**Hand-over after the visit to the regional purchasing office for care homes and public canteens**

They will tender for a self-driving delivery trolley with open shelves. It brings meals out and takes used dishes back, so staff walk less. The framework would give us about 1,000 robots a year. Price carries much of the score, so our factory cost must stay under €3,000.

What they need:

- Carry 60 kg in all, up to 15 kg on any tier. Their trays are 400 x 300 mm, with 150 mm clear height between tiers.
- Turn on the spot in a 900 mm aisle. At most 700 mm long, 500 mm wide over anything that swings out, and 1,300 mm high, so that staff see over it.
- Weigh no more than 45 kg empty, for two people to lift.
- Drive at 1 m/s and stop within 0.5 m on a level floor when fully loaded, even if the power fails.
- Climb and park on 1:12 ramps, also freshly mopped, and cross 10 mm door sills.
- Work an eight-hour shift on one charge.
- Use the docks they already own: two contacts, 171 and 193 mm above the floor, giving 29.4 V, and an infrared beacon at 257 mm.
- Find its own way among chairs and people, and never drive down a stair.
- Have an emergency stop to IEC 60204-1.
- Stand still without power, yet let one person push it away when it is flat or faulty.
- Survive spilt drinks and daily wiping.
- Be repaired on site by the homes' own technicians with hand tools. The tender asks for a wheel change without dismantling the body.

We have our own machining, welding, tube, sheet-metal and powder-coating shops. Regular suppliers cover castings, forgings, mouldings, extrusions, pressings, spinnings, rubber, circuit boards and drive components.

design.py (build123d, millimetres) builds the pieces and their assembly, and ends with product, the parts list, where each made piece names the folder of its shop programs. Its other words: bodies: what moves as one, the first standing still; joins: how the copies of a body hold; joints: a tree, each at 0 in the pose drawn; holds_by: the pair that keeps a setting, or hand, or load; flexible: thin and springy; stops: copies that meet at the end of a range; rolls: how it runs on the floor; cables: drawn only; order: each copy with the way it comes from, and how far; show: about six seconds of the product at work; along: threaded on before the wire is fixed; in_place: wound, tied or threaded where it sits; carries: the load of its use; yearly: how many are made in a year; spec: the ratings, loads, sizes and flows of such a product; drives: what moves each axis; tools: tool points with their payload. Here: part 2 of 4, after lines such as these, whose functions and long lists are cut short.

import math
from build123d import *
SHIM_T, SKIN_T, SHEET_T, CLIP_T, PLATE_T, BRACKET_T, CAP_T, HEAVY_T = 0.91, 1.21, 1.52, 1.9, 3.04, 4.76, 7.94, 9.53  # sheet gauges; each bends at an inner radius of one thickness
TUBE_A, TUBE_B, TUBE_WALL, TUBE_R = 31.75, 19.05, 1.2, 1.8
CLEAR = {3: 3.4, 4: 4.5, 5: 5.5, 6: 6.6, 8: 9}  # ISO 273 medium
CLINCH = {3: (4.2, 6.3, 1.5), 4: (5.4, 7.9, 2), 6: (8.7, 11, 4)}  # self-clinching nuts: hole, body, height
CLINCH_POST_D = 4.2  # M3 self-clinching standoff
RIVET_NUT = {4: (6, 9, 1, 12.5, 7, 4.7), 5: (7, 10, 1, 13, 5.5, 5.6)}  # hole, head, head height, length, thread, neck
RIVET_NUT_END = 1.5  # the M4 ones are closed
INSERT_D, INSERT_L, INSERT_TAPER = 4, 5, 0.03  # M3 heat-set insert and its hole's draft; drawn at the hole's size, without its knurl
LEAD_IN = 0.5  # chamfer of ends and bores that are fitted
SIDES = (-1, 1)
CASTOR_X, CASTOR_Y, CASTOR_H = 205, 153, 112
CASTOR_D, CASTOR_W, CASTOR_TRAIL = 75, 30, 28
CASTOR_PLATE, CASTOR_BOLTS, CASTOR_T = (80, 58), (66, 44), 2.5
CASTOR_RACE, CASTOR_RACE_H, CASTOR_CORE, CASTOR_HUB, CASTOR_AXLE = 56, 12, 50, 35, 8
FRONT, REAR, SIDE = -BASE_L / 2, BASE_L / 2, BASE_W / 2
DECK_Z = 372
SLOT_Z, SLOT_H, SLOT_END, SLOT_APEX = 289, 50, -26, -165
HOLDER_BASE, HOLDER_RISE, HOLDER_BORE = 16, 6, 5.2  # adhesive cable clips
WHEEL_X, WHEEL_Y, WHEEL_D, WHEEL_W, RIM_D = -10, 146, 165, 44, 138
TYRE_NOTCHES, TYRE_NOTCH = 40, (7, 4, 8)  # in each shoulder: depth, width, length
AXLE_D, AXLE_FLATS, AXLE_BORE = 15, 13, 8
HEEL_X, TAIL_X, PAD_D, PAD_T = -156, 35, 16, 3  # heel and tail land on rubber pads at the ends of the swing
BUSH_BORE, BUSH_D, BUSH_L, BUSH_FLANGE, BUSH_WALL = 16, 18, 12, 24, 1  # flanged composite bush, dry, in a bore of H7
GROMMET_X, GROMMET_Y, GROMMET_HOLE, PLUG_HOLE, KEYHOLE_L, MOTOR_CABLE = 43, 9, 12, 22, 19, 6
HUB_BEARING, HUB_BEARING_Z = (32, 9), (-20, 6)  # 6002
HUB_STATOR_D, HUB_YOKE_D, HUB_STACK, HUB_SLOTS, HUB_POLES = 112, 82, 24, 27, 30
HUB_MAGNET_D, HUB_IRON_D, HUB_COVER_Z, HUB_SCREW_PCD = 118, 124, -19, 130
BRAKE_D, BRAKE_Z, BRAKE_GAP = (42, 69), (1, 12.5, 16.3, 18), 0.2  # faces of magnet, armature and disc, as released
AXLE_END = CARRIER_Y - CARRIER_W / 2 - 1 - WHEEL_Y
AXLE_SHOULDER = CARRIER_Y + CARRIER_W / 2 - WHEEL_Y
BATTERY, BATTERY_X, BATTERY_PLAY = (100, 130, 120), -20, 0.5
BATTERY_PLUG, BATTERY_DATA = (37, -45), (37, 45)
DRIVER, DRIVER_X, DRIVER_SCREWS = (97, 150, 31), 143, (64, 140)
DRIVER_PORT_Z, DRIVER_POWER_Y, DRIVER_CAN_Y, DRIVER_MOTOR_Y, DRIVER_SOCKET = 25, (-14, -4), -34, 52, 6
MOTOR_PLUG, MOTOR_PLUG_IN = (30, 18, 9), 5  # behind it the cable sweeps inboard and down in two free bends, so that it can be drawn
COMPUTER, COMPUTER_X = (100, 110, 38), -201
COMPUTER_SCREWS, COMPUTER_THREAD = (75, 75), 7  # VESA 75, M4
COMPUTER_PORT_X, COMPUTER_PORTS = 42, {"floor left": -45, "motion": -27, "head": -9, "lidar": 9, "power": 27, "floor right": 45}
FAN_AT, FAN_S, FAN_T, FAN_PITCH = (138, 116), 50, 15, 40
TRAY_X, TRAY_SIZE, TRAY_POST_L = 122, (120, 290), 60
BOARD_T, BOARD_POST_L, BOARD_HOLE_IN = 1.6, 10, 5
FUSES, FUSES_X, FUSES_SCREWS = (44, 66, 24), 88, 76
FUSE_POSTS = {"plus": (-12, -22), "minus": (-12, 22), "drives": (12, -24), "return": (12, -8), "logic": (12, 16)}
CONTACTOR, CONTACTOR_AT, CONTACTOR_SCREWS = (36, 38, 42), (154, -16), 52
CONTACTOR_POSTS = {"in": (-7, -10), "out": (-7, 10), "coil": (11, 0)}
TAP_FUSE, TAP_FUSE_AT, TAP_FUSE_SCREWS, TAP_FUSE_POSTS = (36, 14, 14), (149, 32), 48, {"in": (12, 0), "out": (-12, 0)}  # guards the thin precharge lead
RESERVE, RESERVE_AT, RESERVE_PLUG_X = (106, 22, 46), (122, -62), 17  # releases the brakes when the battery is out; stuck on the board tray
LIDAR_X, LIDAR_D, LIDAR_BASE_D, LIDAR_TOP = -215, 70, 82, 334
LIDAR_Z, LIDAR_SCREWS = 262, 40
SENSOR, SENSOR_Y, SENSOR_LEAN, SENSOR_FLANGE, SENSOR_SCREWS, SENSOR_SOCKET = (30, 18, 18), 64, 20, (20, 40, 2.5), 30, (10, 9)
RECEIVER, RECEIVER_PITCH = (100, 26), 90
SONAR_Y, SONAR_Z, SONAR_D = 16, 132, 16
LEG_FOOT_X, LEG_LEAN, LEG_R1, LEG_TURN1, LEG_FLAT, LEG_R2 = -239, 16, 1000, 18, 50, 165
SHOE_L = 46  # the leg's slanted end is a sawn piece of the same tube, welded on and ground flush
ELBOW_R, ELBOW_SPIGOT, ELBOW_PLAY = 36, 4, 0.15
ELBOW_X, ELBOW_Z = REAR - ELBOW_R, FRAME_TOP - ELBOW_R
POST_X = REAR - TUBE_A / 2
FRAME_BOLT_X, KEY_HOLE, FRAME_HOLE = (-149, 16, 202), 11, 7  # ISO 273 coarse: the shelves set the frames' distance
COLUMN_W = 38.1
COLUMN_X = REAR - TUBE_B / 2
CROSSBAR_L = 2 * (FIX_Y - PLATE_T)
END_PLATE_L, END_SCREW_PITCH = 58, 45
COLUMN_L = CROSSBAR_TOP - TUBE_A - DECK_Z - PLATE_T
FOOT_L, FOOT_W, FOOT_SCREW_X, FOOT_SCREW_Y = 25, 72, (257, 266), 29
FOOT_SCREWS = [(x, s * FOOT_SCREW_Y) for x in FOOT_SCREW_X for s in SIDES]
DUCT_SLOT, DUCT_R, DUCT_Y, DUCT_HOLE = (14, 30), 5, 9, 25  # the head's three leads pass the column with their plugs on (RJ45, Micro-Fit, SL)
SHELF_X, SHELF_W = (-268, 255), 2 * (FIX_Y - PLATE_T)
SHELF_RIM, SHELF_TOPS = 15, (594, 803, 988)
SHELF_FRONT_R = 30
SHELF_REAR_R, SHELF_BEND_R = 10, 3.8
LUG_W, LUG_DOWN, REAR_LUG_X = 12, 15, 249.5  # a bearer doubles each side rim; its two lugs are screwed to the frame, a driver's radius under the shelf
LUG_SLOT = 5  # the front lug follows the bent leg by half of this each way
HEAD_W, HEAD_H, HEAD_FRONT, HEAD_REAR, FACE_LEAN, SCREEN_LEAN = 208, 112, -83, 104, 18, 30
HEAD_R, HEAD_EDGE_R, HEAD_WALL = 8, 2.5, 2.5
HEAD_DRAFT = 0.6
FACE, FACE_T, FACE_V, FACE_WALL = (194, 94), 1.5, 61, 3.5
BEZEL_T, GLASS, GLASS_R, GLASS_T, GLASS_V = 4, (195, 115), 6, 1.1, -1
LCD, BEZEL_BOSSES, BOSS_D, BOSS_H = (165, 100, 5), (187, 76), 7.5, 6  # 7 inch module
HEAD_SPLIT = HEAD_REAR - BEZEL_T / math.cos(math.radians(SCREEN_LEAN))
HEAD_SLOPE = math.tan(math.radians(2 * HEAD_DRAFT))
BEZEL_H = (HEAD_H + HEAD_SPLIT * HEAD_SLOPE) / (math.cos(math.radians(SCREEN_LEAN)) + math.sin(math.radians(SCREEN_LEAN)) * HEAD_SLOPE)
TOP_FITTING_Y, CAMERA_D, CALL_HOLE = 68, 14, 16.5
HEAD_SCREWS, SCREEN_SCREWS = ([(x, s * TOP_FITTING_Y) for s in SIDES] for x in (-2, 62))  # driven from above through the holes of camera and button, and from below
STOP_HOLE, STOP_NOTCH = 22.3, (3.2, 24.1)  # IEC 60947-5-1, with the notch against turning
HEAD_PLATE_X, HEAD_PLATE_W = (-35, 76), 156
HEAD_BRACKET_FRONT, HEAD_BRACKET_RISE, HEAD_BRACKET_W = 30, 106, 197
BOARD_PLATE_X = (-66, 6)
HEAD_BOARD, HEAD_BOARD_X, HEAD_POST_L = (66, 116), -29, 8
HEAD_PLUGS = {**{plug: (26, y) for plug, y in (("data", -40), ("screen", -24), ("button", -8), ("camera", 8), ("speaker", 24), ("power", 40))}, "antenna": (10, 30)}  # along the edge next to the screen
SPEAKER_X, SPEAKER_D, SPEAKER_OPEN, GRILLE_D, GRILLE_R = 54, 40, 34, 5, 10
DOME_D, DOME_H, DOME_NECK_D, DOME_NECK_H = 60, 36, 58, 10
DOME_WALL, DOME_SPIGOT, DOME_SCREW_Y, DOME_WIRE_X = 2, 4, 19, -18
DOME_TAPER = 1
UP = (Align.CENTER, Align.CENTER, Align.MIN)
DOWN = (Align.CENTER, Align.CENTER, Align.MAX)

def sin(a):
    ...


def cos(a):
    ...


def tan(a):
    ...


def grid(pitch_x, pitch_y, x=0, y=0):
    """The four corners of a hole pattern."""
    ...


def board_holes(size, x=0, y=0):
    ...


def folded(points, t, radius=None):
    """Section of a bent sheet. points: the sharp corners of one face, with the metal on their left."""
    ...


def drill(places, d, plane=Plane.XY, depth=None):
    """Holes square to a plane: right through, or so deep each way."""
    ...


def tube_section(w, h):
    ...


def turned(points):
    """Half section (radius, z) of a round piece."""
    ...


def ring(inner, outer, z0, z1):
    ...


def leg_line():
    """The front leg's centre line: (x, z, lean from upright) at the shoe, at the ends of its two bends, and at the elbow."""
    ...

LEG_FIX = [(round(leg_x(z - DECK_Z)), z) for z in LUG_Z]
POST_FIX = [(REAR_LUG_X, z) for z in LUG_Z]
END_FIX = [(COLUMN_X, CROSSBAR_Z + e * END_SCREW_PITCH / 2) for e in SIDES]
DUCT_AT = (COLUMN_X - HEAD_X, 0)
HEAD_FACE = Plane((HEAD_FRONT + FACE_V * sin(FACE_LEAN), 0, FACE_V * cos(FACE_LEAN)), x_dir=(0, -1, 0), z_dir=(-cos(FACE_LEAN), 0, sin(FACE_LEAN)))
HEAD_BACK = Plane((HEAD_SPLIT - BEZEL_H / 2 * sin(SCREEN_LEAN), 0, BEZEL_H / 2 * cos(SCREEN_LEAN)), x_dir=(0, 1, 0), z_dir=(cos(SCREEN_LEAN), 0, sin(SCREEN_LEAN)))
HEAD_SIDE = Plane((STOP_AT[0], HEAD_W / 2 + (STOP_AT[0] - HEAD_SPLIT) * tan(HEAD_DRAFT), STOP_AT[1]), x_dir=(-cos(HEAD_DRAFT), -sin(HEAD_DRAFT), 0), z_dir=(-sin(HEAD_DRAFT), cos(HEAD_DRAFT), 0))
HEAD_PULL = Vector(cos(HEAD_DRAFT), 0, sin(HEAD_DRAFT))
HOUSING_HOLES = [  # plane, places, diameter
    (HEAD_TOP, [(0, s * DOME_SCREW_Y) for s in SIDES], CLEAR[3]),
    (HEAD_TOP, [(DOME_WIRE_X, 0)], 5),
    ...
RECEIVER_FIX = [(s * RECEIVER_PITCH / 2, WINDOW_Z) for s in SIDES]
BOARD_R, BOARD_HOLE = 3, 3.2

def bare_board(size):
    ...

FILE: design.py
# ================================================================ rack; z from the deck
def make_front_leg(side):
    line = leg_line()
    points, ways = [(x, 0, z) for x, z, _ in line], [(sin(a), 0, cos(a)) for _, _, a in line]
    with BuildPart() as leg:
        with BuildLine() as path:
            for k, (a, b) in enumerate(zip(points, points[1:])):
                TangentArc(a, b, tangent=ways[k]) if k % 2 else Line(a, b)
        sweep(Plane(points[0], x_dir=(0, 1, 0), z_dir=ways[0]) * tube_section(TUBE_B, TUBE_A), path.wire())
        drill([(x, z - DECK_Z) for x, z in LEG_FIX], RIVET_NUT[5][0], Plane.XZ.offset(side * TUBE_B / 2), 3)
    return leg.part


def make_front_leg_left():
    return make_front_leg(-1)


def make_front_leg_right():
    return make_front_leg(1)


def make_leg_shoe():
    with BuildPart() as shoe:
        extrude(tube_section(TUBE_A, TUBE_B), SHOE_L, both=True)
        split(bisect_by=Plane((0, 0, 0), z_dir=(-sin(LEG_LEAN), 0, cos(LEG_LEAN))), keep=Keep.TOP)
    return shoe.part


def make_rear_post(side):
    with BuildPart() as post:
        extrude(tube_section(TUBE_A, TUBE_B), ELBOW_Z - DECK_Z)
        drill([(x - POST_X, z - DECK_Z) for x, z in POST_FIX + END_FIX], RIVET_NUT[5][0], Plane.XZ.offset(side * TUBE_B / 2), 3)
    return post.part


def make_rear_post_left():
    return make_rear_post(-1)


def make_rear_post_right():
    return make_rear_post(1)


FOOT_RAIL_X = (LEG_FOOT_X + TUBE_A / 2 * (1 / cos(LEG_LEAN) + tan(LEG_LEAN)), REAR - TUBE_A)  # on its centre line


def make_foot_rail():
    with BuildPart() as rail:
        extrude(Plane.YZ.offset(FRONT) * tube_section(TUBE_B, TUBE_A), FOOT_RAIL_X[1] - FRONT)
        split(bisect_by=Plane((FOOT_RAIL_X[0], 0, 0), z_dir=(cos(LEG_LEAN), 0, -sin(LEG_LEAN))), keep=Keep.TOP)
        drill([(x, 0) for x in FRAME_BOLT_X], KEY_HOLE, Plane.XY.offset(TUBE_A / 2), 3)
        drill([(x, 0) for x in FRAME_BOLT_X], FRAME_HOLE, Plane.XY.offset(-TUBE_A / 2), 3)
    return rail.part


SPIGOT = (TUBE_A - 2 * (TUBE_WALL + ELBOW_PLAY) - 0.6, TUBE_B - 2 * (TUBE_WALL + ELBOW_PLAY))  # clear of the tube's corners
ELBOW_MIDDLE, ELBOW_WALL = ELBOW_R - TUBE_A / 2, 2


def elbow_room(beyond):
    """The elbow's hollow, run on so far past its two faces."""
    inner, outer = (ELBOW_MIDDLE + e * (SPIGOT[0] / 2 - ELBOW_WALL) for e in SIDES)
    with BuildPart() as room:
        with BuildSketch():
            with BuildLine():
                Polyline((0, outer), (-beyond, outer), (-beyond, inner), (inner, inner), (inner, -beyond), (outer, -beyond), (outer, 0))
                CenterArc((0, 0), outer, 0, 90)
            make_face()
        extrude(amount=SPIGOT[1] / 2 - ELBOW_WALL, both=True)
        fillet([e for e in room.edges() if min(e.center().X, e.center().Y) > 0.1 - beyond and abs(e.center().Z) > 1], 1)
    return room.part


def make_frame_elbow():
    """A quarter turn about z, with a spigot for each tube."""
    with BuildPart() as elbow:
        with BuildSketch(Plane.XZ):
            with Locations((ELBOW_MIDDLE, 0)):
                RectangleRounded(TUBE_A, TUBE_B, TUBE_R)
        revolve(axis=Axis.Z, revolution_arc=90)
        with BuildSketch(Plane((ELBOW_MIDDLE, 0, 0), (1, 0, 0), (0, -1, 0)), Plane((0, ELBOW_MIDDLE, 0), (0, 1, 0), (-1, 0, 0))):
            Rectangle(*SPIGOT)
        extrude(amount=ELBOW_SPIGOT)
        add(elbow_room(ELBOW_SPIGOT), mode=Mode.SUBTRACT)
    return elbow.part


def make_column():
    with BuildPart() as column:
        extrude(tube_section(TUBE_B, COLUMN_W), COLUMN_L)
    return column.part


def make_column_foot():
    with BuildPart() as foot:
        with BuildSketch():
            with Locations((REAR - FOOT_L / 2 - COLUMN_X, 0)):
                RectangleRounded(FOOT_L, FOOT_W, 2)
            RectangleRounded(*DUCT_SLOT, DUCT_R, mode=Mode.SUBTRACT)
        extrude(amount=PLATE_T)
        drill([(x - COLUMN_X, y) for x, y in FOOT_SCREWS], CLEAR[3])
    return foot.part


def make_crossbar():
    with BuildPart() as bar:
        extrude(Plane.XZ * tube_section(TUBE_B, TUBE_A), CROSSBAR_L / 2, both=True)
        with BuildSketch():
            RectangleRounded(*DUCT_SLOT, DUCT_R)
        extrude(amount=TUBE_A, both=True, mode=Mode.SUBTRACT)
    return bar.part


def make_end_plate():
    """Welded along the crossbar's two sides only, so that no seam lies under a screw's head."""
    with BuildPart() as plate:
        with BuildSketch():
            RectangleRounded(TUBE_B, END_PLATE_L, 3)
        extrude(amount=PLATE_T)
        drill([(0, e * END_SCREW_PITCH / 2) for e in SIDES], CLEAR[5])
    return plate.part


def make_head_plate():
    with BuildPart() as plate:
        with BuildSketch():
            with Locations((sum(HEAD_PLATE_X) / 2, 0)):
                RectangleRounded(HEAD_PLATE_X[1] - HEAD_PLATE_X[0], HEAD_PLATE_W, 10)
            with Locations(DUCT_AT):
                RectangleRounded(*DUCT_SLOT, DUCT_R, mode=Mode.SUBTRACT)
        extrude(amount=PLATE_T)
        drill(HEAD_SCREWS, CLINCH[4][0])
        drill(SCREEN_SCREWS, CLEAR[4])
        drill([(SPEAKER_X, 0)], SPEAKER_OPEN - 4)
    return plate.part


def shelf_plan(inset):
    with BuildSketch() as outline:
        with Locations((sum(SHELF_X) / 2, 0)):
            Rectangle(SHELF_X[1] - SHELF_X[0] - 2 * inset, SHELF_W - 2 * inset)
        fillet(outline.vertices().group_by(Axis.X)[0], SHELF_FRONT_R - inset)
        fillet(outline.vertices().group_by(Axis.X)[-1], SHELF_REAR_R - inset)
    return outline.sketch.face()


def shelf_form(inset, top):
    """The shelf's outside (inset 0) or inside (one thickness) as a solid."""
    with BuildPart() as form:
        extrude(Plane.XY.offset(inset) * shelf_plan(inset), top - inset, dir=(0, 0, 1))
        fillet(form.edges().group_by(Axis.Z)[0], SHELF_BEND_R + CLIP_T - inset)
    return form.part


def make_shelf():
    with BuildPart() as shelf:
        add(shelf_form(0, SHELF_RIM))
        add(shelf_form(CLIP_T, SHELF_RIM + 1), mode=Mode.SUBTRACT)
    return shelf.part


def make_bearer(level):
    """Welded along the shelf's lower edge, where the rim is least stressed"""
    front, rear = SHELF_X[0] + SHELF_FRONT_R, REAR_LUG_X + LUG_W / 2
    on_leg, on_post = ((x, -LUG_DOWN) for x in (LEG_FIX[level][0], REAR_LUG_X))
    with BuildPart() as bearer:
        with BuildSketch() as outline:
            with Locations((front, 0)):
                Rectangle(rear - front, SHELF_RIM, align=(Align.MIN, Align.MIN))
            with Locations(on_leg):
                SlotCenterToCenter(LUG_SLOT, LUG_W)
                Rectangle(LUG_W + LUG_SLOT, LUG_DOWN, align=(Align.CENTER, Align.MIN))
                SlotCenterToCenter(LUG_SLOT, CLEAR[5], mode=Mode.SUBTRACT)
            with Locations(on_post):
                Circle(LUG_W / 2)
                Rectangle(LUG_W, LUG_DOWN, align=(Align.CENTER, Align.MIN))
            fillet([v for v in outline.vertices() if v.Y > 1 or abs(v.Y) < 0.01 and v.X < rear - 1], 3)
        extrude(amount=PLATE_T)
        drill([on_post], CLEAR[5])
    return bearer.part


def make_lower_bearer():
    return make_bearer(0)


def make_middle_bearer():
    return make_bearer(1)


def make_top_bearer():
    return make_bearer(2)


# ================================================================ head
def head_form(wall, face_wall, edge_r):
    """The housing's outside, or the room so far within it, run on past its back."""
    far = HEAD_REAR + 30
    front = HEAD_FRONT + face_wall / cos(FACE_LEAN)
    top = (HEAD_H - wall + front * HEAD_SLOPE) / (1 - tan(FACE_LEAN) * HEAD_SLOPE)
    half = [(x, HEAD_W / 2 - wall + (x - HEAD_SPLIT) * tan(HEAD_DRAFT)) for x in (HEAD_FRONT - 5, far)]
    with BuildPart() as form:
        with BuildSketch(Plane.XZ) as side:
            Polygon((front + wall * tan(FACE_LEAN), wall), (far, wall), (far, HEAD_H - wall + far * HEAD_SLOPE), (front + top * tan(FACE_LEAN), top), align=None)
            fillet(side.vertices().sort_by(Axis.X)[:2], HEAD_R - wall)
        extrude(amount=HEAD_W, both=True)
        with BuildSketch():
            Polygon(*[(x, -y) for x, y in half], *half[::-1], align=None)
        extrude(amount=2 * HEAD_H, both=True, mode=Mode.INTERSECT)
        fillet([e for e in form.edges() if abs(e.center().Y) > HEAD_W / 4 and e.center().X < far - 1], edge_r)
    return form.part


def head_room():
    return head_form(HEAD_WALL, FACE_WALL, 1)


def head_moulding():
    with BuildPart() as housing:
        add(head_form(0, 0, HEAD_EDGE_R))
        add(head_room(), mode=Mode.SUBTRACT)
        split(bisect_by=HEAD_BACK, keep=Keep.BOTTOM)
        with BuildSketch(HEAD_FACE.offset(-FACE_T)):  # seat of the face panel
            RectangleRounded(FACE[0] + 1.2, FACE[1] + 1.2, 3.6)
        extrude(amount=3 * FACE_T, dir=-HEAD_PULL, mode=Mode.SUBTRACT)
    return housing.part


def make_head_housing():
    with BuildPart() as housing:
        add(head_moulding())
        for plane, places, d in HOUSING_HOLES:
            drill(places, d, plane, HEAD_WALL + 2)
        with Locations(HEAD_SIDE):  # the stop button's notch
            Box(STOP_NOTCH[1] - STOP_HOLE / 2, STOP_NOTCH[0], 4 * HEAD_WALL, align=(Align.MIN, Align.CENTER, Align.CENTER), mode=Mode.SUBTRACT)
    return housing.part


def make_face_panel():
    with BuildPart() as panel:
        with BuildSketch():
            RectangleRounded(*FACE, 3)
        extrude(amount=FACE_T)
    return panel.part


BEZEL_W = HEAD_W - 0.6
BEZEL_FIX = grid(*BEZEL_BOSSES, 0, GLASS_V)


def make_screen_bezel():
    lean = BEZEL_T * tan(SCREEN_LEAN)  # its upper edge runs on from the housing's top
    with BuildPart() as bezel:
        with BuildSketch():
            RectangleRounded(BEZEL_W, BEZEL_H, 3)
        with BuildSketch(Plane.XY.offset(BEZEL_T)):
            with Locations((0, -lean / 2)):
                RectangleRounded(BEZEL_W - 0.4, BEZEL_H - lean - 0.4, 3)
        loft(ruled=True)
        fillet(bezel.edges().group_by(Axis.Z)[-1], 2)
        with Locations((0, GLASS_V)):
            Box(LCD[0] + 1, LCD[1] + 1, 4 * BEZEL_T, mode=Mode.SUBTRACT)
        with BuildSketch(Plane.XY.offset(BEZEL_T)):  # seat of the cover glass
            with Locations((0, GLASS_V)):
                RectangleRounded(GLASS[0] + 0.6, GLASS[1] + 0.6, GLASS_R + 0.3)
        extrude(amount=-GLASS_T, mode=Mode.SUBTRACT)
        with Locations(*BEZEL_FIX):
            Cone(BOSS_D / 2 - 0.1, BOSS_D / 2, BOSS_H, align=DOWN)
            Cone(INSERT_D / 2 + INSERT_TAPER, INSERT_D / 2 - INSERT_TAPER, BOSS_H, align=DOWN, mode=Mode.SUBTRACT)
        with BuildSketch():  # lips that locate it in the housing
            with GridLocations(HEAD_W - 2 * HEAD_WALL - 3.4, 0, 2, 1):
                Rectangle(1.6, 60)
        extrude(amount=-3, taper=2)
    return bezel.part


def make_head_bracket():
    """Carries screen and speaker, and slides out rearward with them as the head's hatch"""
    heel = HEAD_SPLIT - BOSS_H / cos(SCREEN_LEAN) - HEAD_WALL * tan(SCREEN_LEAN)
    tip = (heel - HEAD_BRACKET_RISE * sin(SCREEN_LEAN), HEAD_WALL + HEAD_BRACKET_RISE * cos(SCREEN_LEAN))
    back = HEAD_BACK.offset(-BOSS_H)
    with BuildPart() as bracket:
        extrude(Plane.XZ * folded([(HEAD_BRACKET_FRONT, HEAD_WALL), (heel, HEAD_WALL), tip], SHEET_T), HEAD_PLATE_W / 2, both=True)
        with BuildSketch(back):
            with Locations((0, GLASS_V)):
                RectangleRounded(HEAD_BRACKET_W, BEZEL_BOSSES[1] + 12, 3)
        extrude(amount=-SHEET_T)
        with BuildSketch(back):
            with Locations((0, GLASS_V + 4)):
                RectangleRounded(130, 60, 8)
        extrude(amount=-SHEET_T, mode=Mode.SUBTRACT)
        drill(BEZEL_FIX, CLEAR[3], back, 3)
        drill(SCREEN_SCREWS, CLINCH[4][0], depth=6)
        drill([(SPEAKER_X, 0)], SPEAKER_OPEN, depth=6)
    return bracket.part


def make_board_plate():
    """Carries the head's board, and clamps the housing's floor to the head plate"""
    with BuildPart() as plate:
        with BuildSketch():
            with Locations((sum(BOARD_PLATE_X) / 2, 0)):
                RectangleRounded(BOARD_PLATE_X[1] - BOARD_PLATE_X[0], HEAD_PLATE_W, 5)
        extrude(amount=SHEET_T)
        drill(HEAD_SCREWS, CLEAR[4])
        drill(board_holes(HEAD_BOARD, HEAD_BOARD_X), CLINCH_POST_D)
    return plate.part


DOME_SEAT = DOME_D / 2 - DOME_WALL  # radius inside the cap's rim


def make_dome_base():
    neck, inner, top, slope = DOME_NECK_D / 2, DOME_SEAT - 1.7, DOME_NECK_H + DOME_SPIGOT, tan(DOME_TAPER)
    with BuildPart() as base:
        revolve(turned([(0, 0), (neck - DOME_NECK_H * slope, 0), (neck, DOME_NECK_H), (DOME_SEAT - 0.1, DOME_NECK_H), (DOME_SEAT - 0.1 - DOME_SPIGOT * slope, top), (inner, top), (inner - (top - DOME_WALL) * slope, DOME_WALL), (0, DOME_WALL)]), Axis.Z)
        fillet(base.edges().filter_by(GeomType.CIRCLE).filter_by_position(Axis.Z, DOME_WALL - 0.01, DOME_WALL + 0.01), 0.8)
        with Locations(*[(0, s * DOME_SCREW_Y, DOME_WALL) for s in SIDES]):
            Cone(BOSS_D / 2, BOSS_D / 2 - 0.1, BOSS_H - DOME_WALL, align=UP)
        with Locations(*[(0, s * DOME_SCREW_Y) for s in SIDES]):
            Cone(INSERT_D / 2 - INSERT_TAPER, INSERT_D / 2 + INSERT_TAPER, BOSS_H, align=UP, mode=Mode.SUBTRACT)
        drill([(DOME_WIRE_X, 0)], 5)
    return base.part


def make_dome_cap():
    high = DOME_H - DOME_NECK_H
    with BuildPart() as cap:
        Cone(DOME_D / 2, DOME_D / 2 - high * tan(DOME_TAPER), high, align=UP)
        fillet(cap.edges().group_by(Axis.Z)[-1], 2)
        Cone(DOME_SEAT, DOME_SEAT - (high - DOME_WALL) * tan(DOME_TAPER), high - DOME_WALL, align=UP, mode=Mode.SUBTRACT)
        fillet(cap.edges().filter_by(GeomType.CIRCLE).filter_by_position(Axis.Z, high - DOME_WALL - 0.01, high - DOME_WALL + 0.01).sort_by(SortBy.RADIUS)[0], 0.8)
    return cap.part


# ================================================================ bought: 6.5 inch hub motor, z outward along its axle
def make_hub_axle():
    low, high = HUB_BEARING_Z[0] + HUB_BEARING[1], HUB_BEARING_Z[1]
    r, end = AXLE_D / 2, high + HUB_BEARING[1]
    with BuildPart() as axle:
        revolve(turned([(AXLE_BORE / 2, AXLE_END), (r - 0.5, AXLE_END), (r, AXLE_END + 0.5), (r, low), (10, low), (10, high), (r, high), (r, end), (0, end), (0, -2), (AXLE_BORE / 2, -2)]), Axis.Z)
        with Locations(*[(0, s * (AXLE_FLATS / 2 + 2), AXLE_SHOULDER) for s in SIDES]):
            Box(AXLE_D, 4, -AXLE_END, align=DOWN, mode=Mode.SUBTRACT)
        drill([(0, -6)], 6, Plane.YZ.offset(10), 10)  # the leads' way to the stator
    return axle.part


def make_hub_stator():
    yoke, half = HUB_YOKE_D / 2, HUB_STACK / 2
    with BuildPart() as stator:
        revolve(turned([(10, -2), (yoke - 6, -2), (yoke - 6, -half), (yoke, -half), (yoke, half), (yoke - 6, half), (yoke - 6, 1), (13, 1), (13, 5), (10, 5)]), Axis.Z)
        with BuildSketch(Plane.XY.offset(-half)):
            with PolarLocations((HUB_YOKE_D + HUB_STATOR_D) / 4 - 0.5, HUB_SLOTS):
                Rectangle((HUB_STATOR_D - HUB_YOKE_D) / 2, 5)
            with PolarLocations(HUB_STATOR_D / 2 - 1.2, HUB_SLOTS):
                Rectangle(2, 10)
        extrude(amount=HUB_STACK)
    return stator.part


def make_hub_winding():
    inner, outer = HUB_YOKE_D / 2 + 0.5, HUB_STATOR_D / 2 - 2.6
    with BuildPart() as winding:
        revolve(ring(2 * inner, 2 * outer, -HUB_STACK / 2 - 3, HUB_STACK / 2 + 3), Axis.Z)
        with PolarLocations((inner + outer) / 2, HUB_SLOTS):
            Box(outer - inner + 2, 5, HUB_STACK, mode=Mode.SUBTRACT)
    return winding.part


def make_hub_encoder():
    """Board with three Hall sensors and the encoder's reader."""
    with BuildPart() as board:
        revolve(ring(44, 66, -3.6, -2), Axis.Z)
        with Locations((0, 0, -3.6)):
            with PolarLocations(29, 3):
                Box(3, 4, 2, align=DOWN)
            with Locations((-26, 0)):
                Box(6, 8, 7, align=DOWN)
    return board.part


def make_hub_encoder_ring():
    with BuildPart() as poles:
        revolve(ring(40, 54, -14, -11.2), Axis.Z)
    return poles.part


def make_hub_magnets():
    with BuildPart() as magnets:
        revolve(ring(HUB_STATOR_D + 1, HUB_MAGNET_D, -HUB_STACK / 2, HUB_STACK / 2), Axis.Z)
        with PolarLocations(HUB_STATOR_D / 2 + 0.5, HUB_POLES):
            Box(4, 1, HUB_STACK, mode=Mode.SUBTRACT)
    return magnets.part


def make_hub_back_iron():
    """A steel ring, cast into the shell, that carries the magnets and closes their field."""
    with BuildPart() as iron:
        revolve(ring(HUB_MAGNET_D, HUB_IRON_D, -HUB_STACK / 2, HUB_STACK / 2), Axis.Z)
    return iron.part


def make_brake_part(low, high):
    """Magnet, armature or disc. Without current, springs in the magnet press the lined armature on the disc; springs, coil and economiser aren't drawn"""
    with BuildPart() as part:
        revolve(ring(*BRAKE_D, low, high), Axis.Z)
    return part.part


HUB_SCREWS = [(HUB_SCREW_PCD / 2 * cos(a), HUB_SCREW_PCD / 2 * sin(a)) for a in range(0, 360, 60)]


def make_hub_shell():
    seat, z, face = HUB_BEARING[0] / 2, HUB_BEARING_Z[1], WHEEL_W / 2 - 1
    with BuildPart() as shell:
        revolve(turned([(0, face), (RIM_D / 2 - 1, face), (RIM_D / 2, face - 1), (RIM_D / 2, HUB_COVER_Z), (HUB_MAGNET_D / 2, HUB_COVER_Z), (HUB_MAGNET_D / 2, face - 3), (seat + 4, face - 3), (seat + 4, z), (seat, z), (seat, z + HUB_BEARING[1]), (seat - 2, z + HUB_BEARING[1]), (seat - 2, face - 3), (0, face - 3)]), Axis.Z)
        add(make_hub_back_iron(), mode=Mode.SUBTRACT)
        drill(HUB_SCREWS, 4, Plane.XY.offset(HUB_COVER_Z), 10)
    return shell.part


def make_hub_cover():
    seat, z, face = HUB_BEARING[0] / 2, HUB_BEARING_Z[0], HUB_COVER_Z - 3
    with BuildPart() as cover:
        revolve(turned([(13, z - 6), (seat + 4, z - 6), (seat + 4, face), (RIM_D / 2, face), (RIM_D / 2, HUB_COVER_Z), (seat + 4, HUB_COVER_Z), (seat + 4, z + HUB_BEARING[1]), (seat, z + HUB_BEARING[1]), (seat, z), (13, z)]), Axis.Z)
        drill(HUB_SCREWS, CLEAR[4])
    return cover.part


def make_hub_seal():
    z = HUB_BEARING_Z[0] - 6
    with BuildPart() as seal:
        revolve(turned([(13, z), (13, z + 5), (11.5, z + 5), (11.5, z + 1.5), (9.5, z + 1.5), (9.5, z + 4.5), (AXLE_D / 2 - 0.4, z + 4), (AXLE_D / 2 - 0.4, z + 2.8), (8.3, z)]), Axis.Z)
    return seal.part


def make_bearing_inner():
    with BuildPart() as race:
        revolve(ring(AXLE_D, 20.4, 0, HUB_BEARING[1]), Axis.Z)
    return race.part


def make_bearing_outer():
    with BuildPart() as race:
        revolve(ring(20.5, HUB_BEARING[0], 0, HUB_BEARING[1]), Axis.Z)
    return race.part


def make_tyre():
    with BuildPart() as tyre:
        revolve(ring(RIM_D, WHEEL_D, -WHEEL_W / 2, WHEEL_W / 2), Axis.Z)
        fillet(tyre.edges().filter_by(GeomType.CIRCLE).group_by(SortBy.RADIUS)[-1], 9)
        for z in (-10, -4, 4, 10):  # tread grooves
            revolve(ring(WHEEL_D - 4, WHEEL_D + 2, z - 1, z + 1), Axis.Z, mode=Mode.SUBTRACT)
        with Locations(*[(0, 0, s * (WHEEL_W - TYRE_NOTCH[2]) / 2) for s in SIDES]):
            with PolarLocations(WHEEL_D / 2, TYRE_NOTCHES):
                Box(2 * TYRE_NOTCH[0], *TYRE_NOTCH[1:], mode=Mode.SUBTRACT)
    return tyre.part


# ================================================================ bought: castor; its wheel trails at +x
CASTOR_AXIS = Plane((CASTOR_TRAIL, 0, CASTOR_D / 2 - CASTOR_H), (1, 0, 0), (0, -1, 0))
FORK_TOP = -CASTOR_T - CASTOR_RACE_H


def make_castor_plate():
    with BuildPart() as plate:
        with BuildSketch():
            RectangleRounded(*CASTOR_PLATE, 6)
        extrude(amount=-CASTOR_T)
        drill(grid(*CASTOR_BOLTS), CLEAR[6])
        pin = FORK_TOP - CASTOR_T - 0.2  # upper ball race and riveted king pin
        revolve(turned([(0, -CASTOR_T), (18, -CASTOR_T), (23, -CASTOR_T - 5.5), (5, -CASTOR_T - 5.5), (5, pin), (8, pin), (6, pin - 2.5), (0, pin - 2.5)]), Axis.Z)
    return plate.part


def make_castor_fork():
    with BuildPart() as fork:
        with BuildSketch(Plane.XY.offset(FORK_TOP)):  # pressed skirt, round the race and along the wheel
            Circle(CASTOR_RACE / 2)
            with Locations((CASTOR_TRAIL / 2 + 5, 0)):
                Rectangle(CASTOR_TRAIL + 10, CASTOR_HUB + 2 * CASTOR_T)
        extrude(amount=-CASTOR_H)
        with BuildSketch(Plane.XY.offset(FORK_TOP - CASTOR_T)):
            Circle(CASTOR_RACE / 2 - CASTOR_T)
            with Locations((CASTOR_TRAIL, 0)):
                Rectangle(2 * CASTOR_TRAIL, CASTOR_HUB)
        extrude(amount=-CASTOR_H, mode=Mode.SUBTRACT)
        with BuildSketch(Plane.XZ) as side:
            axle = CASTOR_AXIS.origin.Z
            Polygon((-CASTOR_RACE / 2 - 1, FORK_TOP), (-CASTOR_RACE / 2 - 1, FORK_TOP - 14), (CASTOR_TRAIL - 4, axle - 10), (CASTOR_TRAIL + 9, axle - 10), (CASTOR_TRAIL + 9, FORK_TOP - 18), (CASTOR_RACE / 2 - 7, FORK_TOP), align=None)
            fillet(side.vertices().group_by(Axis.Y)[0], 7)
        extrude(amount=CASTOR_RACE, both=True, mode=Mode.INTERSECT)
        with Locations((0, 0, FORK_TOP)):  # lower ball race
            Cylinder(CASTOR_RACE / 2, CASTOR_T, align=DOWN)
            Cone(CASTOR_RACE / 2, 23, CASTOR_RACE_H - 5.6, align=UP)
        drill([(0, 0)], 10.2, depth=CASTOR_RACE / 2)
        drill([(0, 0)], CASTOR_AXLE, CASTOR_AXIS)
    return fork.part


def make_castor_axle():
    half = CASTOR_HUB / 2 + CASTOR_T
    with BuildPart() as axle:
        Cylinder(CASTOR_AXLE / 2, 2 * half + 11)
        with BuildSketch(Plane.XY.offset(half), Plane.XY.offset(-half - 4.5)):
            RegularPolygon(6.5, 6, major_radius=False)
        extrude(amount=4.5)
    return axle.part


def make_castor_wheel():
    with BuildPart() as wheel:
        Cylinder(CASTOR_CORE / 2, CASTOR_W - 1)
        for z in (-CASTOR_W / 2, CASTOR_W / 2 - 4):
            revolve(ring(20, CASTOR_CORE - 6, z, z + 4), Axis.Z, mode=Mode.SUBTRACT)
        Cylinder(9, CASTOR_HUB - 0.4)
        drill([(0, 0)], CASTOR_AXLE + 0.2)
    return wheel.part


def make_castor_cover():
    """Thread guard in each side of the wheel, inside its bright rim."""
    inner, outer, face, floor = 10, CASTOR_CORE / 2 - 3, CASTOR_W / 2 - 0.5, CASTOR_W / 2 - 4
    with BuildPart() as cover:
        revolve(turned([(inner, face), (outer, face - 1), (outer, floor), (outer - 1.2, floor), (outer - 1.2, face - 2.1), (inner, face - 1.2)]), Axis.Z)
    return cover.part


def make_castor_tyre():
    with BuildPart() as tyre:
        revolve(ring(CASTOR_CORE, CASTOR_D, -CASTOR_W / 2, CASTOR_W / 2), Axis.Z)
        fillet(tyre.edges().filter_by(GeomType.CIRCLE).group_by(SortBy.RADIUS)[-1], 10)
    return tyre.part


# ================================================================ bought: electrics
SOCKET_H = 8


def add_sockets(places, z, size=(9, 12)):
    """Keyed plug sockets that stand on a face."""
    with Locations(*[(x, y, z) for x, y in places]):
        Box(*size, SOCKET_H, align=UP)
    with Locations(*[(x, y, z + SOCKET_H) for x, y in places]):
        Box(size[0] - 2, size[1] - 2, 1, align=DOWN, mode=Mode.SUBTRACT)

def make_battery():
    with BuildPart() as pack:
        Box(*BATTERY, align=UP)
        fillet(pack.edges(), 4)
        add_sockets([BATTERY_PLUG], BATTERY[2], (10, 18))  # XT60
        add_sockets([BATTERY_DATA], BATTERY[2])
    return pack.part


def make_reserve_battery():
    """Two rows of ten AAA cells"""
    with BuildPart() as pack:
        Box(*RESERVE, align=UP)
        fillet(pack.edges(), 3)
        add_sockets([(RESERVE_PLUG_X, 0)], RESERVE[2])
    return pack.part


def make_motor_driver():
    long, wide, high = DRIVER
    with BuildPart() as driver:
        Box(long, wide, 3, align=UP)
        Box(long, wide - 22, high, align=UP)
        with Locations((0, 0, high)):
            with GridLocations(0, 10, 1, 11):
                Box(long - 20, 4, 3, align=DOWN, mode=Mode.SUBTRACT)
        with Locations(*[(-long / 2 - DRIVER_SOCKET, s * DRIVER_MOTOR_Y, DRIVER_PORT_Z) for s in SIDES]):  # keyed sockets for phases, Hall sensors and encoder
            Box(DRIVER_SOCKET, 22, 12, align=(Align.MIN, Align.CENTER, Align.CENTER))
            Box(2 * MOTOR_PLUG_IN, *MOTOR_PLUG[1:], mode=Mode.SUBTRACT)
        with Locations(((long + DRIVER_SOCKET) / 2, sum(DRIVER_POWER_Y) / 2, DRIVER_PORT_Z)):
            Box(DRIVER_SOCKET, 22, 12)
        with Locations(((long + DRIVER_SOCKET) / 2, DRIVER_CAN_Y, DRIVER_PORT_Z)):
            Box(DRIVER_SOCKET, 14, 9)
        drill(grid(*DRIVER_SCREWS), CLEAR[4])
    return driver.part


def make_motor_plug():
    """Its nose lies at x = 0, and its cable leaves toward -x. Contacts, key and latch aren't drawn"""
    with BuildPart() as plug:
        Box(*MOTOR_PLUG, align=(Align.MAX, Align.CENTER, Align.CENTER))
        chamfer(plug.edges().group_by(Axis.X)[-1], LEAD_IN)
        fillet(plug.edges().group_by(Axis.X)[0], 1)
    return plug.part


def make_computer():
    long, wide, high = COMPUTER
    with BuildPart() as computer:
        Box(long, wide, high - SOCKET_H, align=UP)
        with Locations((-9, 0, high - SOCKET_H)):  # heat sink
            with GridLocations(7, 0, 11, 1):
                Box(2, wide - 6, SOCKET_H + 4, align=UP)
        add_sockets([(COMPUTER_PORT_X, y) for y in COMPUTER_PORTS.values()], high - SOCKET_H, (12, 16))
        drill(grid(*COMPUTER_SCREWS), 4, depth=COMPUTER_THREAD)
    return computer.part


def make_fuse_block():
    with BuildPart() as block:
        Box(*FUSES, align=UP)
        fillet(block.edges().filter_by(Axis.Z), 4)
        Box(16, FUSES_SCREWS + 10, 3, align=UP)
        add_sockets(FUSE_POSTS.values(), FUSES[2], (12, 12))
        with Locations(*[(-8, s * 6, FUSES[2]) for s in SIDES]):  # blade fuses
            Box(19, 5, 12, align=UP)
        drill([(0, s * FUSES_SCREWS / 2) for s in SIDES], CLEAR[4])
    return block.part


def make_tap_fuse():
    with BuildPart() as holder:
        Box(*TAP_FUSE, align=UP)
        fillet(holder.edges().filter_by(Axis.Z), 2)
        Box(TAP_FUSE_SCREWS + 10, TAP_FUSE[1] - 4, 3, align=UP)
        add_sockets(TAP_FUSE_POSTS.values(), TAP_FUSE[2], (9, 9))
        with Locations((0, 0, TAP_FUSE[2])):  # mini blade fuse
            Box(11, 4, 10, align=UP)
        drill([(e * TAP_FUSE_SCREWS / 2, 0) for e in SIDES], CLEAR[4])
    return holder.part


def make_contactor():
    with BuildPart() as contactor:
        Box(*CONTACTOR, align=UP)
        fillet(contactor.edges().filter_by(Axis.Z), 6)
        Box(16, CONTACTOR_SCREWS + 12, 3, align=UP)
        add_sockets(CONTACTOR_POSTS.values(), CONTACTOR[2], (9, 9))
        drill([(0, s * CONTACTOR_SCREWS / 2) for s in SIDES], CLEAR[4])
    return contactor.part


FAN_HOLE, FAN_BORE, FAN_HUB, FAN_BLADES, FAN_ARMS, FAN_ARM, FAN_WIRE, FAN_LEAD = 4.3, 47.2, 25, 7, 3, 2.2, 1.2, 12


def make_fan():
    reach = (FAN_BORE + 1 - FAN_HUB) / 2 + 1
    with BuildPart() as frame:
        with BuildSketch():
            RectangleRounded(FAN_S, FAN_S, 4.2)
            Circle(FAN_BORE / 2, mode=Mode.SUBTRACT)
        extrude(amount=FAN_T)
        Cylinder(FAN_HUB / 2, FAN_ARM, align=UP)  # motor's base, with the circuit board inside
        with PolarLocations(FAN_HUB / 2 - 1 + reach / 2, FAN_ARMS, -90):
            Box(reach, 2 * FAN_WIRE + 1.4, FAN_ARM, align=UP)
        drill(grid(FAN_PITCH, FAN_PITCH), FAN_HOLE)
        with Locations((0, -FAN_HUB / 2 + 1 - FAN_S / 2, FAN_WIRE / 2)):
            Box(2 * FAN_WIRE + 0.1, FAN_S, FAN_WIRE + 0.1, mode=Mode.SUBTRACT)  # the leads' channel
    return frame.part


def make_fan_rotor():
    low, high = FAN_ARM + 0.4, FAN_T - 0.5
    tall, tip = high - low - 0.8, FAN_BORE / 2 - 0.7
    with BuildPart() as blade:
        for r, lean in ((FAN_HUB / 2 - 0.6, 48), (tip + 2, 28)):
            half = tall / sin(lean) / 2 * 0.94
            with BuildSketch(Plane((r, 0, (low + high) / 2), (0, cos(lean), sin(lean)), (1, 0, 0))):
                with BuildLine():
                    ThreePointArc((-half, 0), (0, half * 0.14 + 0.5 + FAN_S / 150), (half, 0))
                    ThreePointArc((half, 0), (0, half * 0.14), (-half, 0))
                make_face()
        loft()
        with Locations((0, 0, (low + high) / 2)):
            Cylinder(tip, high - low, mode=Mode.INTERSECT)
    with BuildPart() as rotor:
        with Locations((0, 0, (low + high) / 2)):
            Cylinder(FAN_HUB / 2, high - low)
        fillet(rotor.edges().group_by(Axis.Z)[-1], 1)
        with PolarLocations(0, FAN_BLADES):
            add(blade.part)
    return rotor.part


def make_fan_leads():
    start, end = -FAN_HUB / 2 + 0.9, -FAN_S / 2 - FAN_LEAD
    with BuildPart() as leads:
        with Locations(*[Location((s * FAN_WIRE / 2, (start + end) / 2, FAN_WIRE / 2), (90, 0, 0)) for s in SIDES]):
            Cylinder(FAN_WIRE / 2 - 0.02, start - end)
    return leads.part


LIDAR_PORT = (LIDAR_BASE_D / 2 + 1, 10)  # radius and height of its socket


def make_lidar():
    base, shoulder, top = LIDAR_BASE_D / 2, SLOT_Z + 3 - LIDAR_Z, LIDAR_TOP - LIDAR_Z
    r = LIDAR_D / 2
    with BuildPart() as lidar:
        revolve(turned([(0, 0), (base, 0), (base, shoulder), (r + 1.5, shoulder + 3), (r + 1, shoulder + 12), (r, shoulder + 12), (r - 0.5, top - 8), (r + 0.3, top - 8), (r, top - 2), (r - 2, top), (0, top)]), Axis.Z)
        with Locations((LIDAR_PORT[0] - 3, 0, LIDAR_PORT[1])):
            Box(6, 10, 6)
        drill(grid(LIDAR_SCREWS, LIDAR_SCREWS), 3, depth=7)
    return lidar.part


def make_floor_sensor():
    """Hangs under z = 0 and looks to -x and down; its socket stands up through the chassis."""
    long, wide, high = SENSOR
    with BuildPart() as sensor:
        with BuildSketch(Plane.XZ):
            Polygon((-long / 2, 0), (-long / 2 + high * tan(SENSOR_LEAN), -high), (long / 2, -high), (long / 2, 0), align=None)
        extrude(amount=wide / 2, both=True)
        with BuildSketch(sensor.faces().sort_by(Axis.X)[0]):  # window
            Circle(5)
        extrude(amount=-0.5, mode=Mode.SUBTRACT)
        with BuildSketch():
            RectangleRounded(*SENSOR_FLANGE[:2], 4)
        extrude(amount=-SENSOR_FLANGE[2])
        Cylinder(SENSOR_SOCKET[0] / 2, SENSOR_SOCKET[1], align=UP)
        drill([(0, 0)], SENSOR_SOCKET[0] - 3, Plane.XY.offset(SENSOR_SOCKET[1]), 1)
        drill([(0, e * SENSOR_SCREWS / 2) for e in SIDES], CLEAR[4])
    return sensor.part


def make_dock_receiver():
    with BuildPart() as board:
        Box(*RECEIVER, BOARD_T, align=DOWN)
        with GridLocations(22, 0, 3, 1):
            Box(6, 7, 5, align=UP)
        with Locations((-30, 0, -BOARD_T)):
            Box(12, 6, SOCKET_H, align=DOWN)
        drill([(x, 0) for x, _ in RECEIVER_FIX], BOARD_HOLE)
    return board.part


SONAR_L, CAMERA_L = 22, 28


def make_sonar():
    with BuildPart() as sensor:
        revolve(turned([(0, -SONAR_L), (SONAR_D / 2, -SONAR_L), (SONAR_D / 2, 0), (10, 0), (9, 2), (6.5, 2), (6, 0.5), (0, 0.5)]), Axis.Z)
    return sensor.part


def make_camera():
    with BuildPart() as camera:
        revolve(turned([(0, -CAMERA_L), (CAMERA_D / 2, -CAMERA_L), (CAMERA_D / 2, 0), (8.5, 0), (8.2, 0.8), (5, 0.8), (4, -1), (0, -0.3)]), Axis.Z)
    return camera.part


def make_panel_nut(thread, flats, high, gap=0, turn=0):
    """Its face lies so far behind the panel's front."""
    with BuildPart() as nut:
        with BuildSketch(Plane.XY.offset(-gap)):
            RegularPolygon(flats / 2, 6, major_radius=False, rotation=turn)
            Circle(thread / 2, mode=Mode.SUBTRACT)
        extrude(amount=-high)
    return nut.part


NUT_GAP = 2  # the panel thickness for which the nuts of buttons and socket are drawn
STOP_D, STOP_HEAD, STOP_NUT, STOP_SCREW = 22, (30, 19), (29, 6), 5.5
STOP_RISE, STOP_DEEP, STOP_TRAVEL, STOP_COLLAR, STOP_NECK, STOP_BLOCK = 39, 47, 5, (29.5, 11), 13, (10, 38)


def make_stop_body():
    with BuildPart() as body:
        Cylinder(STOP_COLLAR[0] / 2, STOP_COLLAR[1], align=UP)
        fillet(body.edges().group_by(Axis.Z)[-1], 1.2)
        Cylinder(STOP_D / 2, STOP_NECK, align=DOWN)
        Box(STOP_NOTCH[1] - STOP_HOLE / 2 - 0.3, STOP_NOTCH[0] - 0.3, 1, align=(Align.MIN, Align.CENTER, Align.MAX))  # key
        drill([(0, 0)], 0.82 * STOP_D + 0.3, Plane.XY.offset(STOP_COLLAR[1]), STOP_TRAVEL + 1)
    return body.part


def make_stop_head():
    across, high = STOP_HEAD
    with BuildPart() as head:
        with Locations((0, 0, STOP_RISE)):
            Cylinder(across / 2, high, align=DOWN)
        fillet(head.edges().group_by(Axis.Z)[-1], high / 2)
        fillet(head.edges().group_by(Axis.Z)[0], 1.5)
        with Locations((0, 0, STOP_COLLAR[1] - 0.8)):
            Cylinder(0.41 * STOP_D, STOP_RISE - STOP_COLLAR[1] - 2, align=UP)
        with BuildSketch(Plane.XY.offset(STOP_RISE)):  # arrows that show the way to turn
            for a in (0, 120, 240):
                SlotArc(CenterArc((0, 0), 0.19 * across, a, 60), 0.035 * across)
            with PolarLocations(0.19 * across, 3):
                RegularPolygon(0.07 * across, 3, rotation=30)
        extrude(amount=-0.7, mode=Mode.SUBTRACT)
    return head.part


def make_stop_nut():
    across, high = STOP_NUT
    with BuildPart() as nut:
        with BuildSketch(Plane.XY.offset(-NUT_GAP)):
            Circle(across / 2)
            with PolarLocations(across / 2, 12):
                Circle(0.05 * across, mode=Mode.SUBTRACT)
            Circle(STOP_D / 2, mode=Mode.SUBTRACT)
        extrude(amount=-high)
    return nut.part


def make_stop_contacts():
    wide, long = STOP_BLOCK
    with BuildPart() as contacts:
        with Locations((0, 0, -STOP_NECK)):
            Box(STOP_COLLAR[0], STOP_COLLAR[0], 6, align=DOWN)
        fillet(contacts.edges().filter_by(Axis.Z), 2)
        with Locations(*[(s * wide / 2, 0, -STOP_DEEP) for s in SIDES]):
            Box(wide - 0.3, long, STOP_DEEP - STOP_NECK - 6, align=UP)
        with Locations(*[(*p, 8 - STOP_DEEP) for p in grid(wide, long)]):  # the wires go in at the blocks' ends
            Box(4.5, 12, 4.5, mode=Mode.SUBTRACT)
        with Locations(*[(*p, -STOP_DEEP) for p in grid(wide, long - 10)]):  # sunk terminal screws
            Cylinder(STOP_SCREW / 2 + 0.5, 6, mode=Mode.SUBTRACT)
            with Locations((0, 0, 1)):
                Cylinder(STOP_SCREW / 2, 2.4, align=UP)
                Box(STOP_SCREW, 1, 1.6, mode=Mode.SUBTRACT)
    return contacts.part


POWER_BUTTON = dict(barrel=22, head=25, head_h=2.2, button=17, rise=0.3, travel=3, thread=16, deep=30, poles=(0,))
CALL_BUTTON = dict(barrel=16, head=18, head_h=2, button=12, rise=3, travel=2.5, thread=15, deep=26, poles=(-2.5, 2.5))
TAB_L = 7


def make_switch_body(barrel, head, head_h, button, travel, thread, deep, poles, **_):
    with BuildPart() as body:
        Cylinder(head / 2, head_h, align=UP)
        chamfer(body.edges().sort_by(Axis.Z)[-1], 0.8)
        Cylinder(barrel / 2, thread, align=DOWN)
        Cylinder(barrel / 2 - 1, deep, align=DOWN)
        with Locations(*[(k * barrel / 4, y, -deep) for k in (-1, 0, 1) for y in poles]):  # solder tabs
            Box(0.5, 2.8, TAB_L, align=DOWN)
        drill([(y, 2 - deep - TAB_L) for y in poles], 1.2, Plane.YZ)
        with Locations((0, 0, head_h - 2.6 - travel)):
            Cylinder(button / 2 + 0.1, 9, align=UP, mode=Mode.SUBTRACT)
    return body.part


def make_switch_button(head_h, button, rise, **_):
    with BuildPart() as cap:
        with Locations((0, 0, head_h - 2.5)):
            Cylinder(button / 2, 2.5 + rise, align=UP)
        fillet(cap.edges().sort_by(Axis.Z)[-1], 0.25)
    return cap.part


JACK_NECK, JACK_FLATS, JACK_FLANGE, JACK_MOUTH, JACK_PIN, JACK_L, JACK_DEEP, JACK_TAG = 12, 11, (13.8, 2), 6.3, 2.45, 14, 10, (2.2, 0.4, 4.5)


def make_jack_body():
    with BuildPart() as body:
        Cylinder(JACK_NECK / 2, JACK_L, align=DOWN)
        Box(JACK_NECK, JACK_FLATS, 2 * JACK_L, mode=Mode.INTERSECT)
        Cylinder(JACK_FLANGE[0] / 2, JACK_FLANGE[1], align=UP)
        chamfer(body.edges().group_by(Axis.Z)[-1], 0.5)
        drill([(0, 0)], JACK_MOUTH, Plane.XY.offset(JACK_FLANGE[1]), JACK_DEEP)
    return body.part


def make_jack_contacts():
    with BuildPart() as metal:
        with Locations((0, 0, JACK_FLANGE[1] - JACK_DEEP)):
            Cylinder(JACK_PIN / 2, JACK_DEEP - 1, align=UP)
        fillet(metal.edges().group_by(Axis.Z)[-1], 0.3 * JACK_PIN)
        with Locations(*[(0, y, -JACK_L) for y in (-4, 0, 4)]):
            Box(*JACK_TAG, align=DOWN)
        drill([(0, -JACK_L - 0.65 * JACK_TAG[2])], 0.56 * JACK_TAG[0], Plane.XZ)
    return metal.part


TERMINAL_T, TERMINAL_NECK, TERMINAL_L, TERMINAL_D = 0.8, 5.5, 16, 4


def make_ring_terminal():
    with BuildPart() as terminal:
        with BuildSketch():
            Circle(3.3)
            Rectangle(TERMINAL_NECK - 0.2, 3.4, align=(Align.MIN, Align.CENTER))
            Circle(1.6, mode=Mode.SUBTRACT)
        extrude(amount=TERMINAL_T)
        with BuildSketch(Plane.YZ.offset(TERMINAL_NECK - 0.8)):
            with Locations((0, TERMINAL_D / 2)):
                Circle(TERMINAL_D / 2)
                Circle(TERMINAL_D / 2 - TERMINAL_T, mode=Mode.SUBTRACT)
        extrude(amount=4.8)
    return terminal.part


def make_terminal_sleeve():
    with BuildPart() as sleeve:
        with BuildSketch(Plane.YZ.offset(TERMINAL_NECK)):
            with Locations((0, TERMINAL_D / 2)):
                Circle(2.45)
                Circle(TERMINAL_D / 2 + 0.03, mode=Mode.SUBTRACT)
        extrude(amount=TERMINAL_L - TERMINAL_NECK)
    return sleeve.part


def make_screen():
    with BuildPart() as screen:
        with BuildSketch():
            RectangleRounded(*GLASS, GLASS_R)
        extrude(amount=GLASS_T)
        Box(*LCD, align=DOWN)
        with Locations((HEAD_PLUGS["screen"][1], 10, -LCD[2])):
            Box(20, 8, 3, align=DOWN)
    return screen.part


def make_head_board():
    with BuildPart() as board:
        add(bare_board(HEAD_BOARD))
        with Locations((-8, 0, BOARD_T)):  # processor under its shield
            Box(26, 30, 3, align=UP)
        add_sockets(HEAD_PLUGS.values(), BOARD_T, (8, 11))
    return board.part


SPEAKER_H, SPEAKER_RIM, SPEAKER_GASKET, SPEAKER_TRAY, SPEAKER_FLOOR, SPEAKER_CUP = 5.5, 2.6, 0.7, 3, 32.6, 17
SPEAKER_PADS = [(s * SPEAKER_CUP / 10, -(SPEAKER_FLOOR + SPEAKER_CUP) / 4, -SPEAKER_TRAY - 1.1) for s in SIDES]


def make_speaker_basket():
    a, b, g = SPEAKER_D / 2 - SPEAKER_RIM - 0.8, SPEAKER_FLOOR / 2, -SPEAKER_GASKET
    with BuildPart() as basket:
        revolve(turned([(0, -SPEAKER_TRAY), (b, -SPEAKER_TRAY), (a, g), (SPEAKER_D / 2, g), (SPEAKER_D / 2, g - 0.5), (a + 0.5, g - 0.5), (b + 0.4, -SPEAKER_TRAY - 0.5), (0, -SPEAKER_TRAY - 0.5)]), Axis.Z)
        with PolarLocations((SPEAKER_CUP + SPEAKER_FLOOR) / 4, 6):
            Hole(1.75)
        with Locations((0, 0, -SPEAKER_H)):
            Cylinder(SPEAKER_CUP / 2, SPEAKER_H - SPEAKER_TRAY, align=UP)  # the magnet in its cup
        fillet(basket.edges().group_by(Axis.Z)[0], 0.5)
    return basket.part


def make_speaker_cone():
    a, g, c = SPEAKER_D / 2 - SPEAKER_RIM, -SPEAKER_GASKET, SPEAKER_CUP * 0.36
    roll, low = 0.07 * SPEAKER_D, 0.6 - SPEAKER_TRAY
    with BuildPart() as cone:
        with BuildSketch(Plane.XZ):  # rim, roll, cone and dome
            with BuildLine():
                for up in (0, 0.25):
                    Line((a - 0.02, g + up), (a - 0.8, g + up))
                    ThreePointArc((a - 0.8, g + up), (a - 0.8 - roll / 2, g + up + 0.1 * roll), (a - 0.8 - roll, g + up))
                    Line((a - 0.8 - roll, g + up), (c, low + up))
                    ThreePointArc((c, low + up), (c / 2, low + up + 0.19 * c), (0, low + up + 0.25 * c))
                Line((a - 0.02, g), (a - 0.02, g + 0.25))
                Line((0, low + 0.25 * c), (0, low + 0.25 * c + 0.25))
            make_face()
        revolve(axis=Axis.Z)
    return cone.part


def make_speaker_terminals():
    with BuildPart() as terminals:
        with Locations((0, *SPEAKER_PADS[0][1:])):
            Box(SPEAKER_CUP * 0.38, (SPEAKER_FLOOR - SPEAKER_CUP) / 2 - 0.6, 0.6, align=UP)
        with Locations(*SPEAKER_PADS):
            Cylinder(SPEAKER_CUP * 0.08, 0.2, align=DOWN)
    return terminals.part


ANTENNA_D, ANTENNA_H = 22, 24


def make_antenna():
    with BuildPart() as antenna:
        Cylinder(ANTENNA_D / 2, 3, align=UP)
        Cylinder(5, ANTENNA_H, align=UP)
        fillet(antenna.edges().group_by(Axis.Z)[-1], 3)
    return antenna.part


# ================================================================ bought: standard parts
def add_hex_socket(top, flats, deep):
    with BuildSketch(Plane.XY.offset(top)) as socket:
        RegularPolygon(flats / 2, 6, major_radius=False)
    extrude(socket.sketch, -deep, mode=Mode.SUBTRACT)


def make_button_screw(d, length):
    """ISO 7380"""
    head, high, key = {3: (5.7, 1.65, 2), 4: (7.6, 2.2, 2.5), 5: (9.5, 2.75, 3), 8: (14, 4.4, 5)}[d]
    with BuildPart() as screw:
        revolve(turned([(0, -length), (0.4 * d, -length), (d / 2, 0.1 * d - length), (d / 2, 0), (head / 2, 0), (head / 2, 0.15 * high), (0.42 * head, 0.55 * high), (0.62 * key, high), (0, high)]), Axis.Z)
        add_hex_socket(high, key, 0.6 * high)
    return screw.part


def make_cap_screw(d, length):
    """ISO 4762"""
    head, key = {5: (8.5, 4), 6: (10, 5)}[d]
    with BuildPart() as screw:
        revolve(turned([(0, -length), (0.4 * d, -length), (d / 2, 0.1 * d - length), (d / 2, 0), (head / 2, 0), (head / 2, 0.9 * d), (0.45 * head, d), (0, d)]), Axis.Z)
        add_hex_socket(d, key, 0.55 * d)
    return screw.part


def make_lock_nut(d):
    """ISO 10511"""
    flats, hexagon, high = {4: (7, 3.2, 5), 5: (8, 4.7, 6.2), 6: (10, 5.2, 7)}[d]
    with BuildPart() as nut:
        with BuildSketch():
            RegularPolygon(flats / 2, 6, major_radius=False)
        extrude(amount=hexagon)
        with Locations((0, 0, hexagon)):
            Cone(0.47 * flats, 0.4 * flats, high - hexagon, align=UP)
        drill([(0, 0)], d)
    return nut.part


def make_sleeve(inner, outer, high):
    """Washers, spacers, clinch standoffs and inserts."""
    with BuildPart() as sleeve:
        revolve(ring(inner, outer, *sorted((0, high))), Axis.Z)
    return sleeve.part


def make_clinch_nut(d):
    shank, body, high = CLINCH[d]
    with BuildPart() as nut:
        revolve(turned([(d / 2, -0.9), (shank / 2, -0.9), (shank / 2, 0), (body / 2, 0), (body / 2, high), (d / 2, high)]), Axis.Z)
    return nut.part


def make_stud(d, length):
    with BuildPart() as stud:
        Cylinder(d / 2, length, align=UP)
        chamfer(stud.edges().group_by(Axis.Z)[-1], 0.1 * d)
    return stud.part


def make_rivet_nut(d, closed=False):
    """As bought, without the bulge that setting raises behind the wall"""
    hole, head, head_h, length, thread, neck = RIVET_NUT[d]
    end = head_h - length
    with BuildPart() as nut:
        revolve(turned([(d / 2, end), (hole / 2 - 0.4, end), (hole / 2, end + 0.4), (hole / 2, 0), (head / 2, 0), (head / 2, head_h), (neck / 2, head_h), (neck / 2, end + thread), (d / 2, end + thread)]), Axis.Z)
        if closed:
            with Locations((0, 0, end)):
                Cylinder(hole / 2 - 0.4, RIVET_NUT_END, align=DOWN)
    return nut.part


def make_pivot_bush():
    """Its flange lies on z = 0. The joint of the rolled strip isn't drawn"""
    bore, r, end = BUSH_BORE / 2, BUSH_D / 2, BUSH_WALL - BUSH_L
    with BuildPart() as bush:
        revolve(turned([(bore, end), (r - 0.2, end), (r, end + 0.6), (r, 0), (BUSH_FLANGE / 2, 0), (BUSH_FLANGE / 2, BUSH_WALL), (bore, BUSH_WALL)]), Axis.Z)
        fillet(bush.edges().filter_by(GeomType.CIRCLE).group_by(Axis.Z)[-1].sort_by(SortBy.RADIUS)[0], 0.9 * BUSH_WALL)
    return bush.part


def make_rail_plug():
    """Keeps spills out of a foot rail's key hole"""
    r = KEY_HOLE / 2
    with BuildPart() as plug:
        revolve(turned([(0, 0.8), (r, 0.8), (r + 1, 0), (r, 0), (r, -TUBE_WALL), (r + 0.4, -TUBE_WALL), (r - 0.5, -5), (r - 2, -5), (r - 2, -0.5), (0, -0.5)]), Axis.Z)
    return plug.part


def make_tray_post():
    with BuildPart() as post:
        Cylinder(4.13, TRAY_POST_L, align=UP)
        chamfer(post.edges().filter_by(GeomType.CIRCLE), 0.56)
        with BuildSketch():
            RegularPolygon(3.5, 6, major_radius=False, rotation=30)
        extrude(amount=TRAY_POST_L, mode=Mode.INTERSECT)
        for end in (Plane.XY, Plane.XY.offset(TRAY_POST_L)):
            drill([(0, 0)], 4, end, 10)
    return post.part


def make_grommet():
    with BuildPart() as grommet:
        with Locations((0, 0, 1), (0, 0, -4)):
            Cylinder(8, 2)
        fillet(grommet.edges(), 0.8)
        Cylinder(GROMMET_HOLE / 2, 3, align=DOWN)
        drill([(0, 0)], 8)
    return grommet.part


def make_cable_tie():
    """Drawn tight round a motor cable, with its tail cut off."""
    with BuildPart() as tie:
        Cylinder(MOTOR_CABLE / 2 + 1.1, 3.6, align=UP)
        with Locations((0, MOTOR_CABLE / 2 + 2.5)):
            Box(5, 4.5, 3.6, align=UP)
        drill([(0, 0)], MOTOR_CABLE)
    return tie.part


def make_cable_clip():
    """Stuck on at z = 0; the cable runs along x."""
    with BuildPart() as clip:
        with BuildSketch():
            RectangleRounded(HOLDER_BASE, HOLDER_BASE, 2)
        extrude(amount=1.5)
        with BuildSketch(Plane.YZ):
            Rectangle(3, HOLDER_RISE, align=(Align.CENTER, Align.MIN))
            with Locations((0, HOLDER_RISE)):
                Circle(HOLDER_BORE / 2 + 1.2)
                Circle(HOLDER_BORE / 2, mode=Mode.SUBTRACT)
                Rectangle(3, HOLDER_BORE, align=(Align.CENTER, Align.MIN), mode=Mode.SUBTRACT)
        extrude(amount=4, both=True)
    return clip.part


def make_bump_pad():
    with BuildPart() as pad:
        Cone(PAD_D / 2 - 1.3, PAD_D / 2, PAD_T, align=DOWN)
    return pad.part


# ================================================================ places
def at(x, y, z, turn=0):
    return Location((x, y, z), (0, 0, turn))


def under(x, y, z):
    return Location((x, y, z), (180, 0, 0))


def inward(x, side, y, z):
    """On a frame's inner face, z toward the robot's middle."""
    return Location((x, side * y, z), (side * 90, 0, 0))


def outward(x, side, y, z):
    return Location((x, side * y, z), (-side * 90, 0, 0))
